Small machine shops move castings and gearboxes from pallets to machine tables by hand, some 300 times a shift. They need a pillar-mounted handling manipulator arm that carries the weight while one operator guides the part. The part must stay level throughout.

Each station has compressed air at 6 bar, sagging to 5, from a 13 mm hose. Electric power would have to be laid. The floor is sound concrete, and the air holds oil mist and dust. A batch has one kind of part. A hanging part must not be released by mistake. If the supply fails, the part must stay where it is and in the grip. The shops' own fitters do the repairs, with a lathe, a drill and a welding set. We expect to supply 20 arms a year.

| Item | Target or limit |
|---|---|
| Payload | 25 kg |
| Parts | 260 to 350 mm wide, 320 high, 200 deep; flat sides and top |
| Working radius from the arm's turning axis | 1.0 to 2.4 m |
| Height of the part's top at pick-up and set-down | 460 to 1,300 mm |
| Turning range of the arm, and of the part | 270° each |
| Lifting speed | 0.4 m/s |
| Hand force to raise or lower | 50 N at most |
| Parked arm, sideways push at its outer end | holds 80 N |
| Grip at the lowest supply, friction 0.2 | twice the payload |
| Compressed air, if used | 400 Nl/min at most while lifting |
| Foot on the floor | 650 × 650 mm at most |
| Height in any position | 3.1 m at most |
| Mass | 400 kg at most |
| Face for the shops' other tools | four M10 on a 100 mm circle, 50 mm spigot |
| Any use of the air | ISO 4414, lockable shut-off that vents |

The designer's answer:

**What a part at arm's length asks for**

At 2.4 m the part alone tilts the arm's root with 25 × 9.81 × 2.4 = 0.59 kN m. The arm adds more. With estimated masses for links (33 kg), elbow (20), forearm (27) and tool (16), the slewing joint sees about 2.3 kN m at full reach. The lift needs about 1.03 kN m empty and 1.37 loaded.

**Decisions**

1. **Balance the weight with air.** An electric hoist needs a new supply and must sense the operator's hand. A cylinder at constant pressure carries the weight by itself, and the air is already there.

2. **Keep the part level with two parallel links.** A single boom would tip the part through its whole lift angle. A carriage on plain slides 300 mm apart would see 0.59 / 0.3 = 2 kN on each. At a friction of 0.1 that is 390 N of drag, against 50 N allowed. Ball guides would cure it, but need a long machined column. Links of 1,400 mm, swinging from 25° down to 19° up, give 1,047 mm of travel.

3. **Fold the arm to work close in.** A rigid boom can't serve both 1.0 and 2.4 m. An elbow 210 mm beyond the links carries a 1,225 mm forearm and swings 150° either way. The swivel axis then works from 0.82 to 2.70 m at every height. A 930 mm drop arm brings the tool down to pallets.

4. **Let geometry hold the balance.** The cylinder pulls a 270 mm lever on the upper link. Its effective arm runs from 246 mm at the bottom through 270 to 255 at the top, nearly in step with the load's own arm. One pressure therefore fits the whole lift within about 1 %, or 10 N at the tool. A 125 bore with a 32 rod pulls 6.88 kN at 6 bar. A 100 bore with a 25 rod would give 0.99 kN m at 5 bar, too little even for the empty arm. The stroke used is 202 of 250 mm, with about 24 spare at each end.

5. **Put the bending in one link.** The upper link takes the lift moment; the lower one mostly pushes, except on its stops. In 60 × 60 × 4 box section (about 14.5 cm³), 1.37 kN m gives 94 MPa of bending, and the upper link's pull of about 8 kN adds some 10. While lifting, the upper turret pin carries about 13 kN, shared by two sealed 6206 bearings.

6. **Turn the slew post from one bar.** A weld at its root would see every lift. The C45 post is 80 mm outside and 50 inside at the lower bearing, so 2.3 kN m over 42.6 cm³ gives 54 MPa. A ground 1.5 mm radius eases that shoulder. Two tapered roller bearings, back to back, take the tilt. The post is hollow for the air tube, which enters from below because the axis stands 310 mm beside the pillar.

7. **Size the pillar for lean.** Free joints drift downhill. Standing 310 mm off the slewing axis, the pillar sees up to about 3.0 kN m. At 200 × 200 × 5 it leans 0.8 mrad, or 2.2 mm at full reach. A 150 × 150 × 5 one would lean 2.5 times as much.

8. **Pull the clamp shut.** One jaw is fixed; the other runs on a size 15 rail. A 63 bore cylinder pulls 1,750 N at 6 bar. It lies 102 mm above the pads' middle, so two carriages 90 mm apart take 180 N m, about 2 kN each against 17 kN static.

9. **Fail shut.** A blocking valve on the lift cylinder closes both ways by spring when the supply drops under 4.7 bar. A check valve in the grip cylinder's port keeps the jaw closed. Release takes two buttons, and passes only when the lift cylinder is down to 3.5 bar, which means that the part is standing. An excess-flow valve shuts at 0.6 m/s. At rest the low stop takes at most 1.37 / 0.164 = 8.4 kN, which two 12 mm dowels and four screws pass into the lower link.

| Axis | Range | Moved by | Held by |
|---|---|---|---|
| Slew | ±156° | hand | two calipers, 2 × 1,200 N × 0.134 m = 322 N m |
| Lift | −25° to +19° | cylinder, at least 1.13 times the need at 5 bar | blocking valve |
| Elbow | ±150° | hand | one caliper, 1,200 N × 0.168 m = 202 N m |
| Swivel | ±163° | hand | free |

**Hoses across six moving joints**

Air enters at a panel on the pillar: check valve, lockable exhaust valve, filter-regulator, mist separator. It rises through the slew post to the valve cabinet on the turret. Two hoses follow the upper link to the elbow. One goes on through the hollow elbow post, along the forearm and down the drop arm. Slack loops take up the motion of the pinned joints. On the upright axes the tubes twist, and stops keep them from winding up.

**Making twenty a year**

- No dies. Most plates are S355, laser-cut, with tabs that locate the turret and elbow weldments; the base plate is plasma-cut.
- Pillar, links, forearm and tool frame: sawn box section, coped or mitred where needed.
- Link bosses: turned under size, then both bored in one clamping after welding, so that the pins stay parallel.
- The neck is a weldment of its own, small enough to grind after welding.
- Link and cylinder pins: 42CrMo4, turned and ground. Cabinet and panel: folded DC01.
- Rail seat: milled after its bar is welded to the frame, before the fixed jaw goes on.
- Bought: bearings, cylinders, calipers, rail, valves, buffers, foam and fittings.

**Assembly and service**

1. Anchor the pillar and fit its air panel; bolt on the slew post and its disc.
2. Lower the neck on, and set the bearings with the locknut.
3. Fit the slew calipers, turret and stop ring.
4. Pin the links to the turret, and bolt on the cabinet's carrier from between the cheeks. Pin the elbow to the links, and plumb its axis with the jack screws.
5. Fit the bottom valve, height stop and cylinder.
6. Add forearm, swivel and tool.
7. Hang the cabinet, then fit its piped valve board; run the hoses.
8. Leak-test, set both balances, proof-load.

For service, set the part down, lock out the air, and let the arm onto its low stop with the bleed valve in the cabinet.

**Against the brief**

| Target | Verdict |
|---|---|
| 25 kg | Lift force met with 13 % in hand at 5 bar; structure to be proof-loaded |
| Part sizes | Met without the rod lock, to be checked with it: opens from 252 to 377 mm; tips reach 128 mm below the part's top |
| Radius 1.0 to 2.4 m | Met at the swivel axis: 0.82 to 2.70 m; close in, the handles must point away from the pillar and the cabinet |
| Part's top 460 to 1,300 mm | Met: 413 to 1,439 mm |
| 270° each | The joints give 313° and 327°; close in, pillar and cabinet limit the handles, so the part's free range there is to be worked out |
| 0.4 m/s | Designed for 0.49; to be tested |
| 50 N by hand | Geometry costs 10 N; seal friction to be tested |
| Parked, 80 N | Met with dry pads: 322 / 2.84 = 113 N; 96 N even at the grips. To be tested with oily discs, which need shields if they slip |
| Grip at 5 bar | Met: 2 × 0.2 × 1,458 = 583 N against 490 |
| 400 Nl/min | 350 calculated; to be tested |
| Foot | Met: 590 × 590 mm |
| Height | Met: 2.81 m over the elbow hose |
| 400 kg | Budget 300 kg, and the parts may come to 345; to be weighed |
| Tool face | Met: four M10 on 100 mm, spigot 49.9 mm |
| ISO 4414 | Lockable exhaust fitted; both cylinders stay charged and have their own bleeds; to be assessed |
| Part stays up and gripped without supply | Not yet: valves fitted, but the jaw's rod lock is missing; leakage to be tested |
| No release while hanging | Interlock fitted; to be tested |
| Part level throughout | Equal parallel links keep it so by geometry; tilt from flexing and play to be worked out |
| 300 moves a shift | Not shown: fatigue of posts and welds, and bearing life, to be calculated |
| Oil mist and dust | Air filtered, ball and roller bearings sealed; brake discs, rod ends and jaw rail stand open, so wear is to be tested |
| Repairs by the shops' fitters | Screwed-on parts can be changed; ground posts and bored links must come as spares, still to be listed |

Weak spots. Where something must change, the model that follows still lacks it and can't be released; the rest I accept or watch:

- The loaded balance suits one part weight. Each kilogram off pulls 10 N.
- With no supply, only the check valve holds the grip. A spring-applied rod lock on the grip cylinder must hold the jaw as well; its hold once the air has leaked away is to be tested. The shut clamp leaves only 38 mm of rod free for it, so whether 260 mm parts can still be gripped is to be checked.
- If the sensing tube breaks, a stopped arm creeps down at an estimated 5 mm/s. Whether the port needs a valve that shuts on a break must be settled before release.
- The elbow post bends with 0.7 kN m / 11.5 cm³ = 61 MPa at the shoulder behind its lower cone. A sharp corner would raise that about threefold; a ground 1.5 mm radius, like the slew post's, about doubles it. It needs a fatigue test.
- At the low end the forearm's bare underside is 1.59 m up, at head height, and the links' outer halves come as low. Foam 20 mm thick covers the forearm's underside from 330 to 1,070 mm out, the lower link from 790 mm out, where the turret's nose no longer lies below it, and the upper link's far side up to 1,180 mm; its near side lies behind the hoses. Further in, the forearm's underside stays bare, as it passes 4 mm above the elbow's caliper. The elbow, the upper link's end beside it and the knee, whose gusset has a bare 5 mm edge, must be padded too, and the brake disc's rim guarded. Still to be worked out for the elbow is a cover that clears the caliper, its tube, the hoses and the forearm, and comes off for service. At the top the middle of the grips is 1.74 m up.
- Folded right in, the tool can touch the pillar or, when high, the cabinet, and a bare grip would let the hand be caught there. A bow of 12 mm round bar, welded to the handlebar, stands 80 mm outside each grip and leaves 58 mm for the knuckles. The grips' inner sides stay open, so the handles must still point away close in. That trap stays open until a guard for the inner sides, or a stop that keeps them clear, is designed.

design.py (build123d, millimetres) builds the pieces and their assembly, and ends with product, the parts list, where each made piece names the folder of its shop programs. Its other words: bodies: what moves as one, the first standing still; joins: how the copies of a body hold; joints: a tree, each at 0 in the pose drawn; stops: copies that meet at the end of a range; loops: pins that close a linkage; followers: pushed along until they touch; cables: drawn only; order: each copy with the way it comes from, and how far; show: about six seconds of the product at work; stands: false if it is held, hung or bolted down; mounted: what a wall, door or bench holds; carries: the load of its use; yearly: how many are made in a year; spec: the ratings, loads, sizes and flows of such a product; drives: what moves each axis; tools: tool points with their payload. Part 1 of 5:

FILE: design.py
"""Pillar-mounted pneumatic handling manipulator, 25 kg: slewing turret, parallel lifting links, swinging forearm and tool swivel."""

import math

from build123d import *


SLEW, LIFT, SWING = -10, -14, -15
LIFT_LOW, LIFT_HIGH, SWING_RANGE = -25, 19, 150

# Stock and fits
PLATE, SHEET, BEND_R = 8, 1.2, 1.5
SLOT_PLAY, TAB, LEAD_IN = 0.2, 40, 0.5
PITCH = {4: 0.7, 5: 0.8, 6: 1, 8: 1.25, 10: 1.5, 12: 1.75, 16: 2, 20: 2.5}
CORE = {4: 3.3, 5: 4.2, 6: 5, 8: 6.8, 10: 8.5, 12: 10.2}
CLEAR = {4: 4.5, 5: 5.5, 6: 6.6, 8: 9, 10: 11, 12: 13.5, 16: 16.5, 20: 22}
BUSH_HOLE, RIVET_NUT_HOLE, SHIM = 20, 7, 0.5
PRESS, BALL_PRESS, GROOVE_PLAY = 0.04, 0.02, 0.15  # the cups sit in P7 seats, the ball bearings in M7
CONE_PLAY, DOWEL_PRESS = 0.02, 0.03  # the cones slide on g6 seats
TONGUE = {70: (8, 3.5), 50: (6, 2.5), 30: (5, 2.5)}  # DIN 5406 MB14, MB10 and MB6: the tongue's width and depth, by thread
TAB_SLOT = {d: (wide + 1, deep + 0.5) for d, (wide, deep) in TONGUE.items()}

# Pillar and head
BASE, BASE_T, BASE_R, BASE_HOLE = 590, 20, 60, 180
ANCHOR_NEAR, ANCHOR_FAR, ANCHOR_HIGH = 120, 250, 46
PILLAR, PILLAR_WALL, PILLAR_R, PILLAR_TOP = 200, 5, 10, 1350
FOOT_GUSSET, GUSSET_T = 150, 8
OFFSET, BEAM_DEEP, BEAM_LONG = 310, 120, 330
HEAD_X, HEAD_Y, HEAD_T, HEAD_R = 350, 340, 15, 30
HEAD_TOOLING = [(0, -75), (0, 75)]  # hold it for boring
HEAD_GUSSET_X, HEAD_GUSSET_Z, HEAD_GUSSET_Y = 160, 175, 50
RIB_OUT, RIB_DOWN, RIB_APART = 45, 105, 45
LUG_WIDE, LUG_HIGH, LUG_T, LUG_X = 75, 135, 12, -10
EYE_OUT, EYE_HIGH, EYE_Z = 95, 56, 1190
LOOP_FROM, LOOP_Z = 1205, 1155
VENT_AT, VENT_HOLE, VENT_D, VENT_HIGH = (-117, -70), 12, 32, 35  # the red cap on the head

# Air service panel, in its own frame: x toward the viewer, y up, z off the pillar
PANEL_Z, PANEL_WIDE, PANEL_HIGH, PANEL_DEEP, PANEL_FLANGE = 175, 136, 570, 95, 20
PANEL_SCREWS = [(x, y) for x in (-79, 79) for y in (40, 260, 480)]
INLET_AT, INLET_LEAN = (545, 42), 28
INLET_THREAD, CHECK_FROM, CHECK_LONG = 18, 8, 45  # the check valve screws onto the inlet, inside the panel
LOCKOUT_Y, LOCKOUT_PORT, LOCKOUT_SCREW = 165, 14, 36
PREP_Y, PREP_SCREW, PREP_PORT, GAUGE_X, RISER_Y = 410, 20, 54, 21, 490
SERVICE_WIDE, SERVICE_HIGH, SERVICE_R, SERVICE_Y = 100, 250, 12, 380  # window for the knob, the gauge and both bowls

# Slewing joint; heights from the floor
HEAD_TOP = PILLAR_TOP + HEAD_T
FLANGE_D, FLANGE_T, FLANGE_CIRCLE, FLANGE_BOLTS, BOLTS_FROM = 220, 20, 180, 8, 22.5
DISC_T, SLEW_DISC_D = 6, 296
SLEW_DISC_Z = HEAD_TOP + FLANGE_T
SLEW_BEARING = (70, 125, 26.25, 24, 21)  # 30214, the upper one: bore, outside, width, cone, cup
FOOT_BEARING = (80, 125, 29, 29, 22)  # 32016 X, the lower one
SLEW_NUT = (70, 2, 92, 12, 1.5)  # KM14 and MB14: thread, pitch, outside, height, washer
SLEW_SEAL = (90, 125, 12)
SLEW_POST_FOOT, SLEW_POST_BORE, SLEW_POST_TOP, SLEW_PILOT = 80, 50, 1600, 8
POST_SEAT, POST_SEAT_R, POST_ROOT_R = 32, 1.5, 8  # behind the lower cone 2.3 kN m bend the post with 54 MPa, half of what that radius endures
HEAD_PILOT = SLEW_POST_FOOT + 0.2  # leaves room for the shrinkage of the welds
SLEW_LOW, SLEW_HIGH = 1417, 1582  # back faces of the two cones
HOUSING_D, HOUSING_BORE, HOUSING_Z, HOUSING_TOP, HOUSING_SCREWS = 145, 116, 1403, 1606, 135
HOUSING_WAIST, WAIST_FROM, WAIST_TO, WAIST_RAMP = 128, 1452, 1552, 18
RELIEF = 4
CALIPER_HIGH, CALIPER_WIDE, CALIPER_TAB = 46, 76, 14
CALIPER_CAN, CAN_X = 88, -2  # holds an 80 piston, which lifts the 1500 N spring pack with 2000 N at 4 bar
EAR_X, CALIPER_SCREW, EAR_WIDE, EAR_T = -6, 56, 22, 16  # the caliper's two ears
CALIPER_ANGLES = (-105, 112)  # the second lies behind the neck
CALIPER_PORT = (8, 54, 19)
NECK_D, NECK_WALL = 250, 4
NECK_Z = SLEW_DISC_Z + DISC_T / 2 + CALIPER_HIGH
FLOOR_D, FLOOR_T, FLOOR_TOP, NECK_FLANGE_T = 300, 10, 1600, 12
NECK_TOP = FLOOR_TOP - FLOOR_T
FLOOR_CIRCLE, FLOOR_ANGLES = 275, (20, 58, 122, 160)  # the turret's screws, either side of each cheek
ACCESS_D, ACCESS_CIRCLE, KEY_HOLE = 36, 198, 18  # a long key reaches the flange bolts through the neck
CAP_T = 3
RING_D, RING_T, RING_GAP, RING_EAR, RING_SCREW = 282, 12, 3, 24, 150
KEY_WIDE, KEY_HIGH, KEY_LONG, NOTCH_STEP = 12, 5, 28, 30
STOP_Z, STOP_RADIUS, STOP_ANGLE, STAND_T = 1460, 205, 55, 15
HOLDER_D, HOLDER_LONG, BUFFER_LONG, BUFFER_TIP = 56, 50, 36, 14
SLEW_RANGE = 180 - math.degrees(math.atan2(HOLDER_LONG + BUFFER_LONG, STOP_RADIUS - BUFFER_TIP / 2))

# Turret, x forward from the slewing axis
UPPER_Z, PIVOTS_APART = 2115, 120
LOWER_Z = UPPER_Z - PIVOTS_APART
CHEEK_Y, CHEEK_FOOT, TURRET_X, TURRET_TOP = 90, 113, 145, 2215
TIP_AT, TIP_PIN, TIP_KEEPER = (675, 1530), 25, 36
ROD_AT, ROD_Y, ROD_PIN = (335, 1820), -68, 16  # the buffers pass the cheek and the clamp block with over 5 to spare
ROD_LUG, ROD_LUG_LONG, ROD_LUG_BACK, ROD_LUG_ANGLE = (70, 50, 6), 40, 33, 27  # angle section
CHEEK_EYE = (-129, 1680)
WEB_X, REAR_WEB, FRONT_WEB = 108, 190, 90
WEB_HOLE, TIE_HOLE = 130, 90
TIE_X, TIE_LONG, TIE_Z = -40, 130, 2192
WINDOW_Z = 1770
NOTCH_R = 32  # lets the lever's pin in and out
PIVOT_PLATE_X, PIVOT_PLATE_T, PIVOT_PLATE_TOP, PIVOT_PLATE_LOW = 75, 10, 2185, 1915
PIVOT_BOLTS = [(s * x, z) for x, z in ((42, 2162), (50, 2055), (42, 1948)) for s in (-1, 1)]
JACK_Z, JACK_Y, JACK_LONG, JACK_HIGH, JACK_DEEP = 2166, 8, 25, 25, 20
STANDOFFS = [(x, z) for x in (-60, 60) for z in (1660, 1870)]

# Bottom valve, which the lower link presses just before the low stop; x along that link and z across it, as it lies there
BOTTOM_X, BOTTOM_Y, BOTTOM_Z, BOTTOM_SCREW, BOTTOM_PORT = 120, 10, -55, 15, 8
BOTTOM_LONG, BOTTOM_WIDE, BOTTOM_HIGH = 46, 20, 30
BOTTOM_PRESSED, BOTTOM_TRAVEL = 4, 8  # it switches at 2, with the tool 21 above its lowest place
BOTTOM_BLOCK, BOTTOM_SLOT = (50, 20, CHEEK_Y - BOTTOM_Y - BOTTOM_WIDE / 2), 15  # the cheek's slots let it be set with the lift buffer

# Links
LINK, LINK_SIDE, LINK_WALL, COPE_BACK = 1400, 60, 4, 22
LINK_VENT = 1300
LINK_BEARING = (30, 62, 16)  # 6206-2RS C3
BOSS_D, BOSS_LONG = 75, 110
LINK_CIRCLIP = (65, 54, 2)  # DIN 472, 62 x 2: groove, inside, thickness
PIN_D, PIN_PLAY, PIN_SHORT, SPACER_D = 30, 0.03, 1, 38
BELLY_D, BELLY_LONG, TIP_FLOAT = 61, 20, 2
KEEPER_D, KEEPER_WAIST, KEEPER_T = 46, 30, 5
LEVER, LEVER_ANGLE = 270, 246  # at this angle one pressure balances the whole lift within 10 N at the tool
LEVER_REACH, LEVER_HALF = 345, 36
LEVER_TOOLING = [(-100, -30), (-122, -180)]  # hold it for boring
SADDLES, SADDLE_Z, SADDLE_HIGH = (800, 1000), 10, 16
FOAM, LOWER_FOAM, UPPER_FOAM = 20, (790, 1290), (790, 1180)  # its thickness, and its ends along each link, clear of the silencer, the vent and the hoses
CLAMP_X, CLAMP_LONG, CLAMP_WIDE, CLAMP_HIGH = 262, 70, 85, 30
CLAMP_BOLTS = [(x, y) for x in (-24, 24) for y in (-34.5, 34.5)]
CLAMP_DOWELS, DOWEL_D, DOWEL_LONG = (-24, 24), 12, 40  # carry the stop's 8.5 kN into the link
BARREL_D, BARREL_FLATS, TRUNNION_D, TRUNNION_LONG = 36, 28, 22, CLAMP_WIDE + 1
BARREL_IN, BARREL_OUT = -ROD_Y - TRUNNION_LONG / 2, 20  # its head, either side of the rod
ROD_EYE, ROD_EYE_WIDE, ROD_FROM, ROD_LONG = 64, 21, 38, 400
LIFT_BUFFER_D, TOP_BUFFER_D, ROD_BUFFER = 40, 32, 36  # each takes the 18 J of the loaded arm at 0.6 m/s in under 5 mm

# Lift cylinder, ISO 15552, from its rear pivot
BORE, STROKE, PISTON_ROD, CAP_SIDE, CAP_LONG, TIE_RODS = 125, 250, 32, 140, 46, 55
CYLINDER_REAR, CYLINDER_FRONT, CYLINDER_SHUT, CYLINDER_EYE = 50, 460, 743, 70
EYE_LONG, EYE_WIDE = 110, 37

# Elbow, from its upper pin
ELBOW_Y, ELBOW_X, ELBOW_TOP, ELBOW_EDGE, ELBOW_NOSE = 60, 210, 34, 27, 412
ELBOW_TOOLING = (105, -100)  # holds the bracket for boring
DECK_FROM, DECK_TO, DECK_TOP, DECK_T = 62, 290, 20, 15
DECK_TABS = (120, 250)
ELBOW_WEB_X, ELBOW_WEB_HIGH, ELBOW_WEB_Z, ELBOW_WEB_HOLE = 70, 140, -65, 70
ELBOW_BEARING = (50, 90, 21.75, 20, 17)  # 30210
ELBOW_NUT = (50, 1.5, 70, 11, 1.25)  # KM10 and MB10
ELBOW_SEAL = (60, 90, 8)
ELBOW_LOW, ELBOW_HIGH, ELBOW_POST_TOP, ELBOW_POST_BORE = 60, 120, 136, 25
ELBOW_FLANGE_D, ELBOW_FLANGE_T, ELBOW_CIRCLE, ELBOW_BOLTS = 110, 12, 86, 6
ELBOW_DISC_D, ELBOW_DISC_Z, SHELF_ANGLE, SHELF_ROOT = 364, 44, -72, (-35, 85)
HUB_D, HUB_TOP, HUB_SPIGOT, HUB_CIRCLE = 130, 140, 98, 114
HUB_CIRCLIP = (93.5, 79, 3)  # DIN 472, 90 x 3
HUB_Z = ELBOW_DISC_Z + DISC_T
STOP_PIN_AT, STOP_PIN_D, STOP_PIN_LONG, STOP_PIN_TOP, ELBOW_STOP_D = (-120, 0), 20, 40, 42, 63
DOG_FROM, DOG_TO, DOG_T = 95, 126, 15
DOG_ANGLE = 180 - SWING_RANGE - math.degrees(math.asin(ELBOW_STOP_D / 2 / -STOP_PIN_AT[0]))
JUNCTION_AT, JUNCTION_SCREWS = (180, -45), [(128, -62), (236, -22)]
MULTICORE_AT, BRAKE_OUT, BRAKE_IN = (ELBOW_X, -56), (158, -56), (158, -85)

# Forearm, drop arm and swivel
FOREARM, ARM_SIDE, ARM_WALL, FOREARM_Z, DROP = 1225, 70, 3, 101, 930
FISH_TOP, FISH_LOW, FISH_T = 215, 265, 5
CLIPS, CLIP_Z, CLIP_DROP = (360, 700, 1020), 12, 16
FOREARM_FOAM = (330, 1070)  # clear of the elbow's caliper and hoses, and of the knee
KNEE = 110
SWIVEL_D, SWIVEL_BORE, SWIVEL_LONG, SWIVEL_CIRCLE, SWIVEL_SEAT, DROP_FLANGE_T = 110, 56, 80, 92, 32, 10
SWIVEL_NUT = (30, 1.5, 45, 7, 1.25)  # KM6 and MB6
SPINDLE_BORE, SPINDLE_GAP, DROP_FLANGE_BORE = 18, 12, 25
TOOL_FLANGE_D, TOOL_FLANGE_T, TOOL_CIRCLE, TOOL_SPIGOT = 125, 15, 100, 50
TOOL_FACE = -SWIVEL_LONG - SPINDLE_GAP - TOOL_FLANGE_T
STOP_HEAD = 13  # two M8 screw heads end the swivel
SWIVEL_RANGE = 180 - 2 * math.degrees(math.asin(STOP_HEAD / SWIVEL_CIRCLE))

# Tool, a clamp for parts 260 to 350 wide that opens from 252 to 377; z from the top of its frame
DRIVER_HOLE = 18
FRAME_WIDE, FRAME_HIGH, FRAME_WALL, FRAME_BACK, FRAME_FRONT = 40, 60, 4, -160, 335
RAIL_WIDE, RAIL_FROM, RAIL_LONG, RAIL_SEAT, RAIL_HOLES = 15, 50, 280, 9.7, range(20, 280, 60)  # ISO 12090, size 15
RAIL_BAR, RAIL_EDGE, RAIL_RELIEF = 8, 2, 6  # the bar above the rail as milled, its reference edge, and the frame's holes behind its threads
CARRIAGE_LONG, CARRIAGE_WIDE, CARRIAGE_HIGH, CARRIAGES = 61, 34, 28, (-25, 65)  # x from the moving jaw's inner face
CARRIAGE_HOLES = [(x, y) for x in (-13, 13) for y in (-13, 13)]
SLIDE_FROM, SLIDE_TO, SLIDE_WIDE, SLIDE_DOWN = -48, 88, 70, FRAME_HIGH + RAIL_BAR + CARRIAGE_HIGH + PLATE
GRIPPER_BORE, GRIPPER_ROD, GRIP_STROKE, GRIPPER_SIDE, GRIPPER_LONG, GRIPPER_Z = 63, 16, 125, 76, 174, -128  # ISO 21287
GRIPPER_BOLTS = [(x, y) for x in (-28.25, 28.25) for y in (-28.25, 28.25)]
OPEN_PORT, CLOSE_PORT, PORT_OUT = 10, GRIPPER_LONG - 10, 22
SHUT_AT, SHUT_LONG, SHUT_WIDE, SHUT_HIGH, SHUT_PORT = 25, 32, 16, 20, 9  # the shut sensor, beside the piston at its rear end
COUPLER_LONG, COUPLER_STUD, COUPLER_NUT = 50, 24, 6
JAW_SHUT, JAW_T, JAW_R, JAW_WIDE, JAW_NECK, JAW_SHOULDER, JAW_DOWN = 108, 5, 5, 110, 56, 90, 278
JAW_X = JAW_SHUT + GRIP_STROKE / 2
FLARE, FLARE_ANGLE = 32, 30
JAW_RIB_DOWN, JAW_RIB_OUT, SLIDE_RIB_OUT, SLIDE_RIB_Y = 266, 42, 55, 28
PAD_HIGH, PAD_T, PAD_Z, PAD_BEVEL = 90, 8, -230, 12
REST_Z, SENSOR_AT, SENSOR_SCREW = -178, (-12, 56), 19
SENSOR_HEAD, SENSOR_HIGH, SENSOR_PROUD, SENSOR_TRAVEL = 24, 30, 6, 7
BOX_X, BOX_LONG, BOX_WIDE, BOX_HIGH, BOX_SCREW, BOX_PORT_Z = 140, 110, 80, 70, 63, 30
BOX_GRIP_PORTS, BOX_SHUT_PORTS, BOX_PART_PORTS, BOX_POD_PORT = (-24, 24), (-30, -10), (10, 30), 20
BAR_D, BAR_WALL, BAR_R, BAR_WIDE, BAR_LONG, BAR_X, BAR_TILT, GRIP_LONG = 25, 2, 75, 460, 250, 305, 35, 120
GUARD_D, GUARD_R, GUARD_FROM, GUARD_TO, GUARD_OUT, GUARD_TIP = 12, 25, 74, 290, 80, 42  # from and to lie along the handlebar, out and tip beside it
POD_LONG, POD_LOW, POD_BUTTON_Z = 40, 20.5, 32

# Cabinet, in its own frame: x along the arm, y up, z out of its back
CABINET_AT = (-68, -160, 1795)
CABINET_WIDE, CABINET_HIGH, CABINET_DEEP, CABINET_LIP, DOOR_DEEP = 640, 370, 175, 20, 25
TRAY_CORNER, DOOR_GAP = BEND_R + SHEET + 0.5, 0.6
CARRIER_T, CARRIER_BAR, CARRIER_STEM = 6, 40, 170
FIXINGS = [(x, y) for x in (-265, 265) for y in (-145, 145)]
BOARD_WIDE, BOARD_HIGH, BOARD_T = 566, 326, 5
STUD_WASHER, STUD_NUT = 1.6, 5.2
BOARD_Z = SHEET + STUD_WASHER + STUD_NUT
LOCK_X, LOCK_D, LOCK_FLATS, LOCK_LONG, HINGE_Y, HINGE_R = -266, 22, 20, 24.2, 115, 5
LOCK_HOLE = (22.5, 20.2)  # the usual cut-out of a quarter-turn lock, with two flats
HINGE_LEAF, HINGE_SCREW, HINGE_PITCH, CLINCH_HOLE = 20, 13.5, 30, 5.4
HINGE_Z, HINGE_EDGE, DOOR_Z = CABINET_DEEP + DOOR_GAP / 2, HINGE_SCREW - DOOR_GAP / 2, CABINET_DEEP + DOOR_GAP + DOOR_DEEP
GLAND_Z, CONDUIT_X, MULTICORE_X, BRAKE_X = 95, 0, 118, 272
SUPPLY_AT, LIFT_AT, PILOT_AT, SENSE_AT = (-CABINET_AT[0], WINDOW_Z - CABINET_AT[2]), (262, 100), (225, 70), (262, 40)
TO_BOTTOM_AT, FROM_BOTTOM_AT = (SUPPLY_AT[0], 32), (SUPPLY_AT[0], 7)
BULKHEADS = {10: [SUPPLY_AT, LIFT_AT], 8: [PILOT_AT], 4: [SENSE_AT, TO_BOTTOM_AT, FROM_BOTTOM_AT]}  # by the tube that each takes
UNION_THREAD, UNION_PLAY, UNION_ROOM = {10: 16, 8: 14, 4: 10}, 0.5, 10  # by tube; what the cabinet's and the board's holes add to it
MANIFOLD_AT, MAIN_AT, RESERVOIR_AT = (-60, -130), (160, -105), (0, 20)
REGULATORS_AT = [(-220, 40), (-106, 40)]  # empty and loaded balance
VALVES_AT = (-165, -55), (175, -46), (175, -13), (175, 20), (115, 60), (130, 105), (165, 140), (40, 140)
SELECTOR_AT, LOWERING_AT, BRAKE_AT, RUN_AT, INTERLOCK_AT, MONITOR_AT, PROVING_AT, BLEED_AT = VALVES_AT
MANIFOLD_EAR, MAIN_EAR, RESERVOIR_EAR, REGULATOR_EAR, VALVE_EAR = (108, 0), (0, -36), (40, 0), (48, 0), (50, 0)
MANIFOLD_PORTS, REGULATOR_PORTS, MAIN_PORTS = [(x, 0) for x in range(-84, 85, 24)], [(-30, 0), (30, -10), (30, 10)], [(-38, -14), (38, -14), (-38, 14)]
VALVE_PITCH, PORT_HIGH = 17, 46


def polar(radius, angle):
    return radius * math.cos(math.radians(angle)), radius * math.sin(math.radians(angle))


def circle_of(diameter, count, start=0):
    return [polar(diameter / 2, start + 360 * k / count) for k in range(count)]


def ears(at, ear):
    return [(at[0] + s * ear[0], at[1] + s * ear[1]) for s in (-1, 1)]


def valve_ports(count):
    return [(VALVE_PITCH * (k - (count - 1) / 2), 0) for k in range(count)]


def lever_pin(lift):
    x, z = polar(LEVER, LEVER_ANGLE + lift)
    return x, UPPER_Z + z


def on_lower_link(x, z, lift):
    p = Vector(x, z).rotate(Axis.Z, lift)
    return p.X, LOWER_Z + p.Y


def barrel_at(lift):
    return on_lower_link(CLAMP_X, (LINK_SIDE + CLAMP_HIGH) / 2, lift)


ANCHORS = [p for a in (-ANCHOR_NEAR, ANCHOR_NEAR) for b in (-ANCHOR_FAR, ANCHOR_FAR) for p in ((a, b), (b, a))]
BOARD_SCREWS = [*ears(MANIFOLD_AT, MANIFOLD_EAR), *ears(MAIN_AT, MAIN_EAR), *ears(RESERVOIR_AT, RESERVOIR_EAR),
                *[p for at in REGULATORS_AT for p in ears(at, REGULATOR_EAR)], *[p for at in VALVES_AT for p in ears(at, VALVE_EAR)]]
CALIPER_EARS = [(EAR_X, s * CALIPER_SCREW) for s in (-1, 1)]
FLOOR_BOLTS = [polar(FLOOR_CIRCLE / 2, s * a) for a in FLOOR_ANGLES for s in (-1, 1)]
STANDOFF_LONG = -CABINET_AT[1] - CARRIER_T - CHEEK_Y - PLATE
PIVOT_Y = CHEEK_Y + PLATE + PIVOT_PLATE_T
CYLINDER_OUT = math.dist(TIP_AT, lever_pin(LIFT)) - CYLINDER_SHUT
LOW = (Align.CENTER, Align.CENTER, Align.MIN)
HIGH = (Align.CENTER, Align.CENTER, Align.MAX)


# Sketches and cutters that several pieces use

def outline(*corners, on=Plane.XY):
    """A flat shape through corners (x, y) or (x, y, radius)."""
    with BuildSketch(on) as shape:
        Polygon(*[c[:2] for c in corners], align=None)
        for c in corners:
            if len(c) > 2:
                fillet(shape.vertices().sort_by_distance((c[0], c[1], 0))[0], c[2])
    return shape.sketch


def half_section(*corners):
    """Half the section of a round piece about z, through corners (diameter, z) or (diameter, z, chamfer)."""
    with BuildSketch(Plane.XZ) as shape:
        Polygon(*[(c[0] / 2, c[1]) for c in corners], align=None)
        for c in corners:
            if len(c) > 2:
                chamfer(shape.vertices().sort_by_distance((c[0] / 2, c[1], 0))[0], c[2])
    return shape.sketch


def box_section(wide, high, wall, on=Plane.XY):
    """Cold-formed hollow section, EN 10219: the outer corners are two walls round."""
    with BuildSketch(on) as shape:
        RectangleRounded(wide, high, 2 * wall)
        RectangleRounded(wide - 2 * wall, high - 2 * wall, wall, mode=Mode.SUBTRACT)
    return shape.sketch


def channel(wide, high, t, r, lip=0, on=Plane.XY):
    """Folded section with its back on y = 0 and its legs up; a lip turns in, or out if it is negative."""
    x = wide / 2
    outer, inner = [(x, 0, r + t), (x, high)], [(x - t, high), (x - t, t, r)]
    if lip > 0:
        outer, inner = [outer[0], (x, high, r + t), (x - lip, high)], [(x - lip, high - t), (x - t, high - t, r), inner[1]]
    if lip < 0:
        outer, inner = [outer[0], (x, high - t, r), (x - lip, high - t)], [(x - lip, high), (x - t, high, r + t), inner[1]]
    right = outer + inner
    return outline(*right, *[(-c[0], *c[1:]) for c in reversed(right)], on=on)


def drilled_depth(d, depth):
    return depth + math.ceil(3 * PITCH[d])


def tapped(d, depth):
    """A blind tapped hole down from z = 0, with its core hole and the drill's point."""
    end = drilled_depth(d, depth)
    with BuildPart() as hole:
        revolve(half_section((0, 0), (d, 0), (d, -depth), (CORE[d], -depth), (CORE[d], -end), (0, -end - 0.3 * CORE[d])), Axis.Z)
    return hole.part


def bored(d):
    """A through bore with a lead-in chamfer, at the places in force."""
    CounterSinkHole(d / 2, d / 2 + LEAD_IN, counter_sink_angle=90)


def ring(outside, bore, long, edge=0.0):
    with BuildPart() as piece:
        Cylinder(outside / 2, long, align=LOW)
        Hole(bore / 2)
        if edge:
            chamfer(piece.edges().filter_by(GeomType.CIRCLE), edge)
    return piece.part


# Pillar

def make_base_plate():
    with BuildPart() as piece:
        with BuildSketch():
            RectangleRounded(BASE, BASE, BASE_R)
            RectangleRounded(BASE_HOLE, BASE_HOLE, 20, mode=Mode.SUBTRACT)  # vents and drains the pillar
        extrude(amount=BASE_T)
        with Locations(*ANCHORS):
            Hole(CLEAR[20] / 2)
    return piece.part


def gusset(long, high, t, nose):
    with BuildPart() as piece:
        extrude(outline((0, 0), (long, 0), (long, nose), (nose, high), (0, high)), t)
    return piece.part


def make_foot_gusset():
    return gusset(FOOT_GUSSET, FOOT_GUSSET, GUSSET_T, 15)


def make_head_gusset():
    return gusset(HEAD_GUSSET_X, HEAD_GUSSET_Z, GUSSET_T, 12)


def make_head_rib():
    return gusset(RIB_OUT, RIB_DOWN, PLATE, 10)


# holes in the pillar's left wall: (y, z, diameter); the tapped ones carry the panel and the filters
PILLAR_HOLES = [(PREP_PORT, PANEL_Z + RISER_Y, BUSH_HOLE), (0, LOOP_FROM, BUSH_HOLE)]
PILLAR_TAPS = [(-x, PANEL_Z + y, 5) for x, y in PANEL_SCREWS] + [(s * PREP_SCREW, PANEL_Z + PREP_Y + 75, 5) for s in (-1, 1)]


def make_pillar():
    with BuildPart() as piece:
        extrude(box_section(PILLAR, PILLAR, PILLAR_WALL), PILLAR_TOP - BASE_T)
        for y, z, d in PILLAR_HOLES + PILLAR_TAPS:
            with Locations(Plane.YZ.offset(-PILLAR / 2)), Locations((y, z - BASE_T)):
                Hole(d / 2, 2 * PILLAR_WALL)
    return piece.part


def make_head_beam():
    """Along x from the slewing axis, about its own middle; the supply tube rises through it."""
    with BuildPart() as piece:
        extrude(box_section(PILLAR, BEAM_DEEP, PILLAR_WALL, Plane.YZ.offset(OFFSET - PILLAR / 2 - BEAM_LONG)), BEAM_LONG)
        Hole(BUSH_HOLE / 2)
        with Locations((OFFSET + VENT_AT[0], VENT_AT[1], BEAM_DEEP / 2)):
            Hole(VENT_HOLE / 2, 2 * PILLAR_WALL)
    return piece.part


def tube_cap(wide, high, wall=PILLAR_WALL):
    with BuildPart() as piece:
        with BuildSketch():
            RectangleRounded(wide - 2 * wall - SLOT_PLAY, high - 2 * wall - SLOT_PLAY, wall)
        extrude(amount=PILLAR_WALL)
    return piece.part


def make_pillar_cap():
    return tube_cap(PILLAR, PILLAR)


def make_beam_cap():
    return tube_cap(PILLAR, BEAM_DEEP)


def make_head_plate():
    with BuildPart() as piece:
        with BuildSketch():
            RectangleRounded(HEAD_X, HEAD_Y, HEAD_R)
        extrude(amount=HEAD_T)
        with Locations((0, 0, HEAD_T)):
            bored(HEAD_PILOT)  # pilot of the slew post
        with Locations(*circle_of(FLANGE_CIRCLE, FLANGE_BOLTS, BOLTS_FROM)):
            Hole(12 / 2)
        with Locations(*HEAD_TOOLING):
            Hole(CLEAR[6] / 2)
    return piece.part


def make_upright_lug():
    with BuildPart() as piece:
        extrude(outline((-LUG_WIDE / 2, 0), (LUG_WIDE / 2, 0), (LUG_WIDE / 2, LUG_HIGH, 3), (-LUG_WIDE / 2, LUG_HIGH, 3)), LUG_T)
    return piece.part


def make_side_eye():
    with BuildPart() as piece:
        with BuildSketch():
            Rectangle(EYE_OUT - EYE_HIGH / 2, EYE_HIGH, align=(Align.MIN, Align.CENTER))
            with Locations((EYE_OUT - EYE_HIGH / 2, 0)):
                Circle(EYE_HIGH / 2)
            with Locations((EYE_OUT - 40, 0)):
                SlotOverall(54, 30, mode=Mode.SUBTRACT)
        extrude(amount=GUSSET_T)
    return piece.part


def make_stop_stand():
    """Carries the fixed slew stop."""
    high = STOP_Z - HOLDER_D / 2 - HEAD_TOP
    with BuildPart() as piece:
        extrude(outline((-22, 0), (30, 0), (HOLDER_LONG - 3, high), (3, high)), STAND_T)
    return piece.part


def make_stop_holder():
    with BuildPart() as piece:
        revolve(half_section((0, 0), (HOLDER_D, 0, 2), (HOLDER_D, HOLDER_LONG, 2), (0, HOLDER_LONG)), Axis.Z)
        with Locations((0, 0, HOLDER_LONG)):
            add(tapped(10, 20), mode=Mode.SUBTRACT)
    return piece.part


def make_service_panel():
    """Hat section; its face lies on z = 0 and its flanges on the pillar."""
    with BuildPart() as piece:
        extrude(channel(PANEL_WIDE, PANEL_DEEP, SHEET, BEND_R, -PANEL_FLANGE, Plane.XZ), PANEL_HIGH, dir=(0, 1, 0))
        with Locations(*PANEL_SCREWS, *[(s * LOCKOUT_SCREW, LOCKOUT_Y) for s in (-1, 1)]):
            Hole(CLEAR[5] / 2)
        with Locations(*[(s * LOCKOUT_PORT, LOCKOUT_Y) for s in (-1, 1)]):
            Hole(BUSH_HOLE / 2)
        with BuildSketch(), Locations((0, SERVICE_Y)):
            RectangleRounded(SERVICE_WIDE, SERVICE_HIGH, SERVICE_R)
        extrude(amount=SHEET, mode=Mode.SUBTRACT)
        with Locations(Plane.YZ.offset(-PANEL_WIDE / 2)), Locations((INLET_AT[0], PANEL_DEEP - INLET_AT[1])):
            Hole(CLEAR[16] / 2, 2 * SHEET)
    return piece.part


def make_panel_lid():
    wide, deep = PANEL_WIDE / 2 - SHEET - 0.1, PANEL_DEEP - SHEET - 0.1
    with BuildPart() as piece:
        extrude(outline((-wide, 1), (wide, 1), (wide, deep, BEND_R), (-wide, deep, BEND_R)), SHEET)
    return piece.part


# Slewing joint

def threaded_end(nut, cone, top, play=0):
    """Corners of a bearing post from the thread's relief, which lies under the upper bearing, to its top."""
    d, pitch = nut[:2]
    return [(d - play, cone - RELIEF), (d - 1.5 * pitch, cone - RELIEF), (d - 1.5 * pitch, cone), (d, cone), (d, top, pitch)]


def tab_slot(nut, cone, top):
    """The slot that the tab washer's tongue lies in."""
    wide, deep = TAB_SLOT[nut[0]]
    with BuildPart() as slot:
        with BuildSketch(Plane.YZ.offset(nut[0] / 2 - deep)):
            with Locations((0, top)):
                SlotCenterToCenter(2 * (top - cone + 1), wide, rotation=90)
        extrude(amount=2 * deep)
    return slot.part


def make_slew_post():
    """In one piece with its flange, whose top is z = 0; it tapers from the lower seat to the upper, as the bending falls."""
    foot, low, high, top = -FLANGE_T - SLEW_PILOT, SLEW_LOW - SLEW_DISC_Z, SLEW_HIGH - SLEW_DISC_Z, SLEW_POST_TOP - SLEW_DISC_Z
    pilot, land, lower, upper = SLEW_POST_FOOT - 0.06, SLEW_SEAL[0], FOOT_BEARING[0] - CONE_PLAY, SLEW_BEARING[0] - CONE_PLAY
    flange = [(pilot, foot, 1), (pilot, -FLANGE_T), (FLANGE_D, -FLANGE_T, 1), (FLANGE_D, 0, 1), (land, 0)]
    with BuildPart() as piece:
        revolve(half_section((SLEW_POST_BORE, foot, 1), *flange, (land, low, 1), (lower, low), (lower, low + POST_SEAT), (upper, high - POST_SEAT),
                             *threaded_end(SLEW_NUT, high, top, CONE_PLAY), (SLEW_POST_BORE, top, 1)), Axis.Z)
        for d, z, r in ((land, 0, POST_ROOT_R), (lower, low, POST_SEAT_R)):
            fillet(piece.edges().filter_by(lambda e: e.distance_to((0, d / 2, z)) < 0.01), r)
        add(tab_slot(SLEW_NUT, high, top), mode=Mode.SUBTRACT)
        with Locations(*circle_of(FLANGE_CIRCLE, FLANGE_BOLTS, BOLTS_FROM)):
            Hole(CLEAR[12] / 2)
    return piece.part


def make_slew_disc():
    with BuildPart() as piece:
        Cylinder(SLEW_DISC_D / 2, DISC_T, align=LOW)
        Hole(FLANGE_CIRCLE / 2 - 15)
        with Locations(*circle_of(FLANGE_CIRCLE, FLANGE_BOLTS, BOLTS_FROM)):
            Hole(CLEAR[12] / 2)
    return piece.part


def make_slew_housing():
    seat, long = SLEW_BEARING[1] - PRESS, HOUSING_TOP - HOUSING_Z
    low, high = SLEW_LOW + FOOT_BEARING[2] - HOUSING_Z, SLEW_HIGH - SLEW_BEARING[2] - HOUSING_Z
    start, end = WAIST_FROM - HOUSING_Z, WAIST_TO - HOUSING_Z
    waist = [(HOUSING_D, start), (HOUSING_WAIST, start + WAIST_RAMP), (HOUSING_WAIST, end - WAIST_RAMP), (HOUSING_D, end)]
    with BuildPart() as piece:
        revolve(half_section((seat, 0, 1), (HOUSING_D, 0, 1), *waist, (HOUSING_D, long, 1), (seat, long, 1), (seat, high), (HOUSING_BORE, high), (HOUSING_BORE, low), (seat, low)), Axis.Z)
        with Locations(*[(x, y, long) for x, y in circle_of(HOUSING_SCREWS, 4, 45)]):
            add(tapped(5, 10), mode=Mode.SUBTRACT)
    return piece.part


def bearing_cap(d, circle, count, start):
    with BuildPart() as piece:
        Cylinder(d / 2, CAP_T, align=LOW)
        Hole(BUSH_HOLE / 2)
        with Locations(*circle_of(circle, count, start)):
            Hole(CLEAR[5] / 2)
    return piece.part


def make_slew_cap():
    return bearing_cap(HOUSING_D + 2, HOUSING_SCREWS, 4, 45)


def make_neck_tube():
    return ring(NECK_D, NECK_D - 2 * NECK_WALL, NECK_TOP - NECK_FLANGE_T - NECK_Z - PLATE)


def make_neck_ring():
    """Closes the neck below; its two tabs carry the slew brakes."""
    x, half = SLEW_DISC_D / 2 + EAR_X, CALIPER_SCREW + CALIPER_TAB
    tab = outline((100, -half), (x + CALIPER_TAB, -half, 8), (x + CALIPER_TAB, half, 8), (100, half))
    with BuildPart() as piece:
        with BuildSketch():
            Circle(NECK_D / 2 + 5)
            with Locations(*[Rot(0, 0, a) for a in CALIPER_ANGLES]):
                add(tab)
        extrude(amount=PLATE)
        Hole(HOUSING_D / 2 + 0.1)
        with PolarLocations(ACCESS_CIRCLE / 2, FLANGE_BOLTS):
            Hole(ACCESS_D / 2)
        with Locations(*[Rot(0, 0, a) * Pos(x, s * CALIPER_SCREW) for a in CALIPER_ANGLES for s in (-1, 1)]):
            Hole(CLEAR[8] / 2)
    return piece.part


def make_neck_flange():
    """The turret is bolted to it, so that the neck is welded and ground on its own."""
    with BuildPart() as piece:
        Cylinder(FLOOR_D / 2, NECK_FLANGE_T, align=LOW)
        Hole(HOUSING_D / 2 + 0.1)
        with PolarLocations(ACCESS_CIRCLE / 2, FLANGE_BOLTS):
            Hole(ACCESS_D / 2)
        with Locations(*FLOOR_BOLTS):
            Hole(10 / 2)
    return piece.part


def make_turret_floor():
    """The slew housing's top is its pilot. Slewing brings each flange bolt under one of the two key holes."""
    with BuildPart() as piece:
        Cylinder(FLOOR_D / 2, FLOOR_T, align=LOW)
        Hole(HOUSING_D / 2 + 0.25)
        with GridLocations(FLANGE_CIRCLE, 0, 2, 1):
            Hole(KEY_HOLE / 2)
        with Locations(*FLOOR_BOLTS):
            Hole(CLEAR[10] / 2)
    return piece.part


def stop_ring(arm):
    """Half of the split ring that carries the moving stop; the key on the neck lies in one of its notches."""
    with BuildPart() as piece:
        with BuildSketch():
            Circle(RING_D / 2)
            Rectangle(2 * RING_SCREW + 22, 2 * RING_EAR)
            if arm:
                seat = STOP_RADIUS - HOLDER_D / 2
                add(outline(polar(RING_D / 2, 40), (HOLDER_LONG, seat), (0, seat), polar(RING_D / 2, 125), (0, 0)))
            Circle(NECK_D / 2, mode=Mode.SUBTRACT)
            with PolarLocations(NECK_D / 2, 180 // NOTCH_STEP - 1, NOTCH_STEP, 180 - NOTCH_STEP):
                Rectangle(2 * KEY_HIGH + 1, KEY_WIDE + 0.5, mode=Mode.SUBTRACT)
            with Locations((0, RING_GAP / 2)):
                Rectangle(2 * RING_D, RING_D, align=(Align.CENTER, Align.MAX), mode=Mode.SUBTRACT)
        extrude(amount=RING_T)
        with Locations(Plane.XZ), Locations(*[(s * RING_SCREW, RING_T / 2) for s in (-1, 1)]):
            Hole((6 if arm else CLEAR[6]) / 2, RING_EAR + 1)
    return piece.part


def make_stop_key():
    with BuildPart() as piece:
        Box(KEY_WIDE, KEY_LONG, KEY_HIGH, align=LOW)
    return piece.part


def make_stop_ring():
    return stop_ring(True)


def make_stop_strap():
    return stop_ring(False)


# Turret

def tabbed_plate(long, half, t, tabs, hole=0):
    """A plate that stands between two sides, half to each; its tabs locate it in their slots for welding."""
    with BuildPart() as piece:
        with BuildSketch():
            Rectangle(long, 2 * half)
            with Locations(*[(x, 0) for x in tabs]):
                Rectangle(TAB, 2 * (half + PLATE - 1))
        extrude(amount=t)
        if hole:
            Hole(hole / 2)
    return piece.part


def make_rear_web():
    return tabbed_plate(REAR_WEB, CHEEK_Y, PLATE, (-REAR_WEB / 2 + 45, REAR_WEB / 2 - 45), WEB_HOLE)


def make_front_web():
    return tabbed_plate(FRONT_WEB, CHEEK_Y, PLATE, (-FRONT_WEB / 2 + 45,))


def make_top_tie():
    return tabbed_plate(TIE_LONG, CHEEK_Y, PLATE, (0,), TIE_HOLE)


def make_cheek():
    """Side of the turret with the slanted cylinder bracket; y is the height above the floor."""
    x, z = ROD_AT
    with BuildPart() as piece:
        with BuildSketch():
            add(outline((-CHEEK_FOOT, FLOOR_TOP), (CHEEK_FOOT, FLOOR_TOP), (150, 1700, 45), (470, 1592, 300), (600, 1545, 150), (665, 1496, 45), (745, 1522, 14), (690, 1590, 120), (455, 1738, 300),
                        (x + 42, z - 22, 15), (x + 12, z + 34, 28), (x - 50, z + 24, 25), (TURRET_X, 1940, 130), (TURRET_X, TURRET_TOP, 35), (-TURRET_X, TURRET_TOP, 35), (-TURRET_X, 1635, 30)))
            with Locations((0, WINDOW_Z)):
                SlotOverall(76, 52, rotation=55, mode=Mode.SUBTRACT)
            with Locations(lever_pin(LIFT)):
                Circle(NOTCH_R, mode=Mode.SUBTRACT)
            with Locations((-WEB_X, FLOOR_TOP + 45), (-WEB_X, FLOOR_TOP + REAR_WEB - 45), (WEB_X, FLOOR_TOP + 45)):
                Rectangle(PLATE + SLOT_PLAY, TAB + SLOT_PLAY, mode=Mode.SUBTRACT)
            with Locations((TIE_X, TIE_Z + PLATE / 2)):
                Rectangle(TAB + SLOT_PLAY, PLATE + SLOT_PLAY, mode=Mode.SUBTRACT)
            with Locations(*[on_lower_link(BOTTOM_X + s * BOTTOM_SCREW, BOTTOM_Z, LIFT_LOW) for s in (-1, 1)]):
                SlotOverall(BOTTOM_SLOT, CLEAR[8], rotation=90 + LIFT_LOW, mode=Mode.SUBTRACT)
        extrude(amount=PLATE)
        with Locations((0, UPPER_Z), (0, LOWER_Z)):
            Hole(SPACER_D / 2 + 4)  # room to level the arm
        with Locations(*PIVOT_BOLTS):
            Hole(CLEAR[10] / 2)
        with Locations(*STANDOFFS):
            Hole(CLEAR[8] / 2)
        with Locations(CHEEK_EYE):
            Hole(12 / 2)
        with Locations(ROD_AT):
            Hole(ROD_PIN / 2)
        with Locations(TIP_AT):
            Hole(TIP_PIN / 2)
        with Locations((TIP_AT[0] + TIP_KEEPER, TIP_AT[1])):
            Hole(6 / 2)
    return piece.part


def make_rod_lug():
    """With the near cheek it makes the fork that holds the height stop's eye in double shear."""
    wide, high, t = ROD_LUG
    with BuildPart() as piece:
        extrude(outline((0, 0), (wide, 0), (wide, t), (t, t), (t, high), (0, high)), ROD_LUG_LONG / 2, both=True)
        with Locations(Plane.XZ), Locations((ROD_LUG_BACK, 0)):
            Hole(ROD_PIN / 2)
    return piece.part


def make_jack_block():
    with BuildPart() as piece:
        Box(JACK_LONG, JACK_HIGH, JACK_DEEP, align=LOW)
        with Locations(Plane.YZ), Locations((0, JACK_Y)):
            Hole(10 / 2)
    return piece.part


def make_bottom_valve_block():
    """Holds the bottom valve under the lower link; z runs from the valve to the far cheek."""
    wide, high, long = BOTTOM_BLOCK
    with BuildPart() as piece:
        Box(wide, high, long, align=LOW)
        with Locations(*[Pos(s * BOTTOM_SCREW, 0) * Rot(180, 0, 0) for s in (-1, 1)]):
            add(tapped(4, 14), mode=Mode.SUBTRACT)
        with Locations(*[(s * BOTTOM_SCREW, 0, long) for s in (-1, 1)]):
            add(tapped(8, 20), mode=Mode.SUBTRACT)
    return piece.part


def make_pivot_plate():
    """Carries both link pins; the jack screws tilt it until the elbow's axis is plumb. y is the height above the floor."""
    x = PIVOT_PLATE_X
    with BuildPart() as piece:
        extrude(outline((-x, PIVOT_PLATE_TOP, 8), (-x, PIVOT_PLATE_LOW + 20, 20), (0, PIVOT_PLATE_LOW - 8, 130), (x, PIVOT_PLATE_LOW + 20, 20), (x, PIVOT_PLATE_TOP, 8)), PIVOT_PLATE_T, dir=(0, 0, 1))
        with Locations((0, UPPER_Z, PIVOT_PLATE_T), (0, LOWER_Z, PIVOT_PLATE_T)):
            bored(PIN_D)
        with Locations(*PIVOT_BOLTS):
            Hole(12 / 2)
        with Locations((0, UPPER_Z - PIVOTS_APART / 2)):
            Hole(6 / 2)
    return piece.part


def make_keeper():
    with BuildPart() as piece:
        with BuildSketch() as shape:
            Rectangle(KEEPER_WAIST, PIVOTS_APART)
            with GridLocations(0, PIVOTS_APART, 1, 2):
                Circle(KEEPER_D / 2)
            fillet([v for v in shape.vertices() if abs(abs(v.X) - KEEPER_WAIST / 2) < 0.01], 20)
        extrude(amount=KEEPER_T)
        with GridLocations(0, PIVOTS_APART, 1, 2):
            Hole(CLEAR[10] / 2)
        Hole(CLEAR[6] / 2)
    return piece.part


def make_tip_keeper():
    with BuildPart() as piece:
        with BuildSketch():
            Circle(17)
            with Locations((TIP_KEEPER / 2, 0)):
                SlotCenterToCenter(TIP_KEEPER, 20)
        extrude(amount=KEEPER_T)
        Hole(CLEAR[10] / 2)
        with Locations((TIP_KEEPER, 0)):
            Hole(CLEAR[6] / 2)
    return piece.part


def make_pin_cap():
    return ring(KEEPER_D, CLEAR[10], KEEPER_T)


def pin(d, long):
    """Ground pin, tapped at both ends; where it is shorter than its fork, the screws clamp the fork and not the pin."""
    with BuildPart() as piece:
        revolve(half_section((0, -long / 2), (d - PIN_PLAY, -long / 2, 1), (d - PIN_PLAY, long / 2, 1), (0, long / 2)), Axis.Z)
        with Locations(Pos(0, 0, long / 2), Pos(0, 0, -long / 2) * Rot(180, 0, 0)):
            add(tapped(10, 20), mode=Mode.SUBTRACT)
    return piece.part


def make_turret_pin():
    return pin(PIN_D, 2 * PIVOT_Y - PIN_SHORT)


def make_elbow_pin():
    return pin(PIN_D, 2 * (ELBOW_Y + PLATE) - PIN_SHORT)


def make_lever_pin():
    return pin(PIN_D, LINK_SIDE + 2 * PLATE - PIN_SHORT)


def make_tip_pin():
    """As long as its fork: the screws clamp the pin, and the cylinder's eye keeps its float."""
    return pin(TIP_PIN, 2 * (CHEEK_Y + PLATE))


def make_rod_pin():
    """Its head, under z = 0, lies on the rod lug."""
    d, end = ROD_PIN - 2 * PIN_PLAY, ROD_LUG[1] + PLATE - PIN_SHORT
    with BuildPart() as piece:
        revolve(half_section((0, -4), (24, -4, 0.5), (24, 0), (d, 0), (d, end, 1), (0, end)), Axis.Z)
        with Locations((0, 0, end)):
            add(tapped(8, 18), mode=Mode.SUBTRACT)
    return piece.part


def spacer(long):
    return ring(SPACER_D, PIN_D + 0.2, long, 0.3)


def make_bearing_spacer():
    """Its belly centres it in the boss, so that the pin finds its bore."""
    end, belly, bore = BOSS_LONG / 2 - LINK_BEARING[2], BELLY_LONG / 2, PIN_D + 0.2
    with BuildPart() as piece:
        revolve(half_section((bore, -end, 1), (SPACER_D, -end, 0.3), (SPACER_D, -belly), (BELLY_D, -belly, 1), (BELLY_D, belly, 1), (SPACER_D, belly), (SPACER_D, end, 0.3), (bore, end, 1)), Axis.Z)
    return piece.part


def make_turret_spacer():
    return spacer(CHEEK_Y + PLATE - BOSS_LONG / 2 - SHIM)


def make_elbow_spacer():
    return spacer(ELBOW_Y - BOSS_LONG / 2 - SHIM)


def make_lever_spacer():
    return spacer((LINK_SIDE - EYE_WIDE) / 2)


def make_swivel_spacer():
    return spacer(SWIVEL_LONG - SWIVEL_SEAT - LINK_BEARING[2])


def make_tip_spacer():
    return ring(34, TIP_PIN + 0.2, CHEEK_Y - (CYLINDER_EYE + TIP_FLOAT) / 2, 0.3)


def make_rod_spacer():
    return ring(24, CLEAR[16], CHEEK_Y + ROD_Y - ROD_EYE_WIDE / 2, 0.3)


# Links

def link_tube(nuts=(), dowels=()):
    """Along x from the turret's pivot; both ends are coped to the bosses."""
    with BuildPart() as piece:
        extrude(box_section(LINK_SIDE, LINK_SIDE, LINK_WALL, Plane.YZ.offset(COPE_BACK)), LINK - 2 * COPE_BACK)
        with Locations(Plane.XZ), Locations((0, 0), (LINK, 0)):
            Hole(BOSS_D / 2)
        with Locations((LINK_VENT, 0, -LINK_SIDE / 2)):
            Hole(5 / 2, 2 * LINK_WALL)  # vent
        for x in nuts:
            with Locations(Plane.XZ.offset(LINK_SIDE / 2)), Locations((x, SADDLE_Z)):
                Hole(RIVET_NUT_HOLE / 2, 2 * LINK_WALL)
        for x in dowels:
            with Locations((CLAMP_X + x, 0, LINK_SIDE / 2)):
                Hole((DOWEL_D + DOWEL_PRESS) / 2, 2 * LINK_WALL)
    return piece.part


def make_upper_link():
    return link_tube(SADDLES)


def make_lower_link():
    return link_tube(dowels=CLAMP_DOWELS)


def grooves(seat, circlip, high, low):
    """Corners down a through bore past two circlip grooves; pushed home, the circlips' outer faces lie at high and low."""
    d, _, t = circlip
    return [corner for top, foot in ((high + GROOVE_PLAY, high - t), (low + t, low - GROOVE_PLAY)) for corner in ((seat, top), (d, top), (d, foot), (seat, foot))]


def make_link_boss():
    """A flat ram presses the bearings flush with its faces. The circlips leave them the groove's play, so that clamping the inner rings puts no load on the balls."""
    seat, end = LINK_BEARING[1] - BALL_PRESS, BOSS_LONG / 2
    land = end - LINK_BEARING[2] - GROOVE_PLAY
    with BuildPart() as piece:
        revolve(half_section((seat, -end, 1), (BOSS_D, -end, 1), (BOSS_D, end, 1), (seat, end, 1), *grooves(seat, LINK_CIRCLIP, land, -land)), Axis.Z)
    return piece.part

def make_lever():
    """Lies along the upper link and curves down behind the lower pivot to the cylinder's eye."""
    x, y = polar(LEVER, LEVER_ANGLE)
    with BuildPart() as piece:
        extrude(outline((LEVER_REACH, LEVER_HALF, 4), (100, LEVER_HALF, 150), (-30, 66, 70), (-142, -45, 130), (-154, -190, 150), (x - 26, y - 48, 34), (x + 48, y - 24, 34), (-90, -160, 60),
                        (-86, -80, 44), (-20, -52, 60), (100, -LEVER_HALF, 150), (LEVER_REACH - 30, -LEVER_HALF, 4)), PLATE)
        Hole(BOSS_D / 2 + 0.1)
        with Locations((x, y, PLATE)):
            bored(PIN_D)
        with Locations(*LEVER_TOOLING):
            Hole(CLEAR[6] / 2)
    return piece.part


def make_clamp_block():
    """Sits on the lower link and carries the height stop's barrel."""
    with BuildPart() as piece:
        Box(CLAMP_LONG, CLAMP_WIDE, CLAMP_HIGH, align=LOW)
        with Locations(*CLAMP_BOLTS):
            Hole(8 / 2)
        with Locations(*[(x, 0) for x in CLAMP_DOWELS]):
            Hole((DOWEL_D - DOWEL_PRESS) / 2)
        with Locations(Plane.XZ), Locations((0, CLAMP_HIGH / 2)):
            Hole(TRUNNION_D / 2)
    return piece.part


def make_clamp_plate():
    with BuildPart() as piece:
        with BuildSketch():
            RectangleRounded(CLAMP_LONG, CLAMP_WIDE, 8)
        extrude(amount=PLATE)
        with Locations(*CLAMP_BOLTS):
            Hole(CLEAR[8] / 2)
    return piece.part


def make_stop_barrel():
    """The height stop's rod slides through it, along x, and the buffers meet its flats; its trunnion passes right through the clamp block."""
    foot, d = -BARREL_IN - TRUNNION_LONG, TRUNNION_D - 0.08
    with BuildPart() as piece:
        revolve(half_section((0, foot), (d, foot, 1), (d, -BARREL_IN), (BARREL_D, -BARREL_IN, 1), (BARREL_D, BARREL_OUT, 1), (0, BARREL_OUT)), Axis.Z)
        with GridLocations(BARREL_FLATS + BARREL_D, 0, 2, 1):
            Box(BARREL_D, BARREL_D, 2 * BARREL_IN, mode=Mode.SUBTRACT)
        with Locations(Plane.YZ):
            Hole(CLEAR[16] / 2)
        with Locations(Pos(0, 0, foot) * Rot(180, 0, 0)):
            add(tapped(10, 20), mode=Mode.SUBTRACT)
    return piece.part


# Elbow

def elbow_side(tube_holes, taps=()):
    with BuildPart() as piece:
        with BuildSketch():
            add(outline((-60, ELBOW_TOP, 25), (-60, -PIVOTS_APART - 42, 50), (62, -PIVOTS_APART - 42, 130), (300, -44, 300), (ELBOW_NOSE, -10, 15), (ELBOW_NOSE, ELBOW_EDGE, 8),
                        (55, ELBOW_EDGE, 30), (25, ELBOW_TOP, 30)))
            with Locations(*[(x, DECK_TOP - DECK_T / 2) for x in DECK_TABS]):
                Rectangle(TAB + SLOT_PLAY, DECK_T + SLOT_PLAY, mode=Mode.SUBTRACT)
            with Locations((ELBOW_WEB_X, ELBOW_WEB_Z)):
                Rectangle(PLATE + SLOT_PLAY, TAB + SLOT_PLAY, mode=Mode.SUBTRACT)
        extrude(amount=PLATE)
        with Locations((0, 0, PLATE), (0, -PIVOTS_APART, PLATE)):
            bored(PIN_D)
        with Locations((0, -PIVOTS_APART / 2)):
            Hole(6 / 2)
        for at, d in [(ELBOW_TOOLING, CLEAR[6]), *tube_holes, *[(at, 5) for at in taps]]:
            with Locations(at):
                Hole(d / 2)
    return piece.part


def make_near_elbow_side():
    return elbow_side([(BRAKE_IN, 10)])


def make_far_elbow_side():
    return elbow_side([(BRAKE_OUT, 10), (MULTICORE_AT, 18)], JUNCTION_SCREWS)


def make_elbow_deck():
    """About the elbow's axis."""
    with BuildPart() as piece:
        with BuildSketch():
            with Locations((DECK_FROM - ELBOW_X, 0)):
                Rectangle(DECK_TO - DECK_FROM, 2 * ELBOW_Y, align=(Align.MIN, Align.CENTER))
            with Locations(*[(x - ELBOW_X, 0) for x in DECK_TABS]):
                Rectangle(TAB, 2 * (ELBOW_Y + PLATE - 1))
        extrude(amount=DECK_T)
        with Locations(Rot(180, 0, 0)):
            bored(ELBOW_SEAL[0])
        with Locations(*circle_of(ELBOW_CIRCLE, ELBOW_BOLTS)):
            Hole(10 / 2)
        with Locations(STOP_PIN_AT):
            Hole((STOP_PIN_D - DOWEL_PRESS) / 2)
    return piece.part


def make_elbow_web():
    return tabbed_plate(ELBOW_WEB_HIGH, ELBOW_Y, PLATE, (0,), ELBOW_WEB_HOLE)


def make_caliper_shelf():
    """Stands out at a slant from the elbow's near side; x runs from the elbow's axis to the caliper."""
    ear, half = ELBOW_DISC_D / 2 + EAR_X, CALIPER_SCREW + CALIPER_TAB
    back, front = (Vector(x, -ELBOW_Y - PLATE).rotate(Axis.Z, -SHELF_ANGLE) for x in SHELF_ROOT)
    with BuildPart() as piece:
        extrude(outline((back.X, back.Y), (ear + CALIPER_TAB, -half, 8), (ear + CALIPER_TAB, half, 8), (front.X, front.Y)), PLATE)
        with Locations(*[(ear, s * CALIPER_SCREW) for s in (-1, 1)]):
            Hole(CLEAR[8] / 2)
    return piece.part


def make_elbow_post():
    """Stepped stub shaft, bolted up under the deck; z from the upper pin."""
    face, land = DECK_TOP - DECK_T, ELBOW_SEAL[0] - 0.04
    foot = face - ELBOW_FLANGE_T
    with BuildPart() as piece:
        revolve(half_section((ELBOW_POST_BORE, foot, 1), (ELBOW_FLANGE_D, foot, 1), (ELBOW_FLANGE_D, face, 1), (land, face), (land, ELBOW_LOW, 1), (ELBOW_BEARING[0] - CONE_PLAY, ELBOW_LOW),
                             *threaded_end(ELBOW_NUT, ELBOW_HIGH, ELBOW_POST_TOP, CONE_PLAY), (ELBOW_POST_BORE, ELBOW_POST_TOP, 1)), Axis.Z)
        fillet(piece.edges().filter_by(lambda e: e.distance_to((0, (ELBOW_BEARING[0] - CONE_PLAY) / 2, ELBOW_LOW)) < 0.01), POST_SEAT_R)
        add(tab_slot(ELBOW_NUT, ELBOW_HIGH, ELBOW_POST_TOP), mode=Mode.SUBTRACT)
        with Locations(*circle_of(ELBOW_CIRCLE, ELBOW_BOLTS)):
            Hole(CLEAR[10] / 2)
    return piece.part


def make_elbow_hub():
    """z from the upper pin; its spigot centres the brake disc."""
    seat, foot = ELBOW_BEARING[1] - PRESS, HUB_Z - 5
    low, high = ELBOW_LOW + ELBOW_BEARING[2], ELBOW_HIGH - ELBOW_BEARING[2]
    with BuildPart() as piece:
        revolve(half_section((seat, foot, 1), (HUB_SPIGOT - 0.4, foot, 0.5), (HUB_SPIGOT - 0.4, HUB_Z), (HUB_D, HUB_Z, 1), (HUB_D, HUB_TOP, 1), (seat, HUB_TOP, 1),
                             *grooves(seat, HUB_CIRCLIP, high, low)), Axis.Z)
        with Locations(*[Pos(x, y, HUB_Z) * Rot(180, 0, 0) for x, y in circle_of(HUB_CIRCLE, 6, 30)]):
            add(tapped(8, 16), mode=Mode.SUBTRACT)
        with Locations(*[(x, y, HUB_TOP) for x, y in circle_of(HUB_CIRCLE, 3, 60)]):
            add(tapped(5, 10), mode=Mode.SUBTRACT)
    return piece.part


def make_elbow_disc():
    with BuildPart() as piece:
        Cylinder(ELBOW_DISC_D / 2, DISC_T, align=LOW)
        Hole(HUB_SPIGOT / 2)
        with Locations(*circle_of(HUB_CIRCLE, 6, 30)):
            Hole(CLEAR[8] / 2)
    return piece.part


def make_elbow_dog():
    """Welded under the disc; its flanks point at the elbow's axis, and meet the buffer on the deck."""
    slope = math.tan(math.radians(DOG_ANGLE))
    with BuildPart() as piece:
        extrude(outline((DOG_FROM, -DOG_FROM * slope, 3), (DOG_TO, -DOG_TO * slope, 3), (DOG_TO, DOG_TO * slope, 3), (DOG_FROM, DOG_FROM * slope, 3)), DOG_T)
    return piece.part


def make_hub_cap():
    return bearing_cap(HUB_D, HUB_CIRCLE, 3, 60)


# Forearm and swivel

FOREARM_FROM = math.floor(math.sqrt(HUB_D ** 2 - ARM_SIDE ** 2) / 2)


def make_forearm():
    """Along x from the elbow's axis: coped to the hub, mitred to the drop arm."""
    with BuildPart() as piece:
        extrude(box_section(ARM_SIDE, ARM_SIDE, ARM_WALL, Plane.YZ.offset(FOREARM_FROM)), FOREARM + ARM_SIDE)
        split(bisect_by=Plane((FOREARM, 0, 0), z_dir=(-1, 0, 1)))
        Hole(HUB_D / 2)
        with Locations((FOREARM, 0, ARM_SIDE / 2)):
            Hole(BUSH_HOLE / 2, 2 * ARM_WALL)
        with Locations(Plane.XZ.offset(ARM_SIDE / 2)), Locations(*[(x, CLIP_Z - CLIP_DROP) for x in CLIPS]):
            Hole(RIVET_NUT_HOLE / 2, 2 * ARM_WALL)
    return piece.part


def make_fish_plate():
    root, high = math.sqrt(HUB_D ** 2 - ARM_SIDE ** 2) / 2, ARM_SIDE / 2 - 2 * ARM_WALL
    with BuildPart() as piece:
        extrude(outline((root, -high), (FISH_LOW, -high, 3), (FISH_TOP, high, 10), (root, high)), FISH_T)
    return piece.part
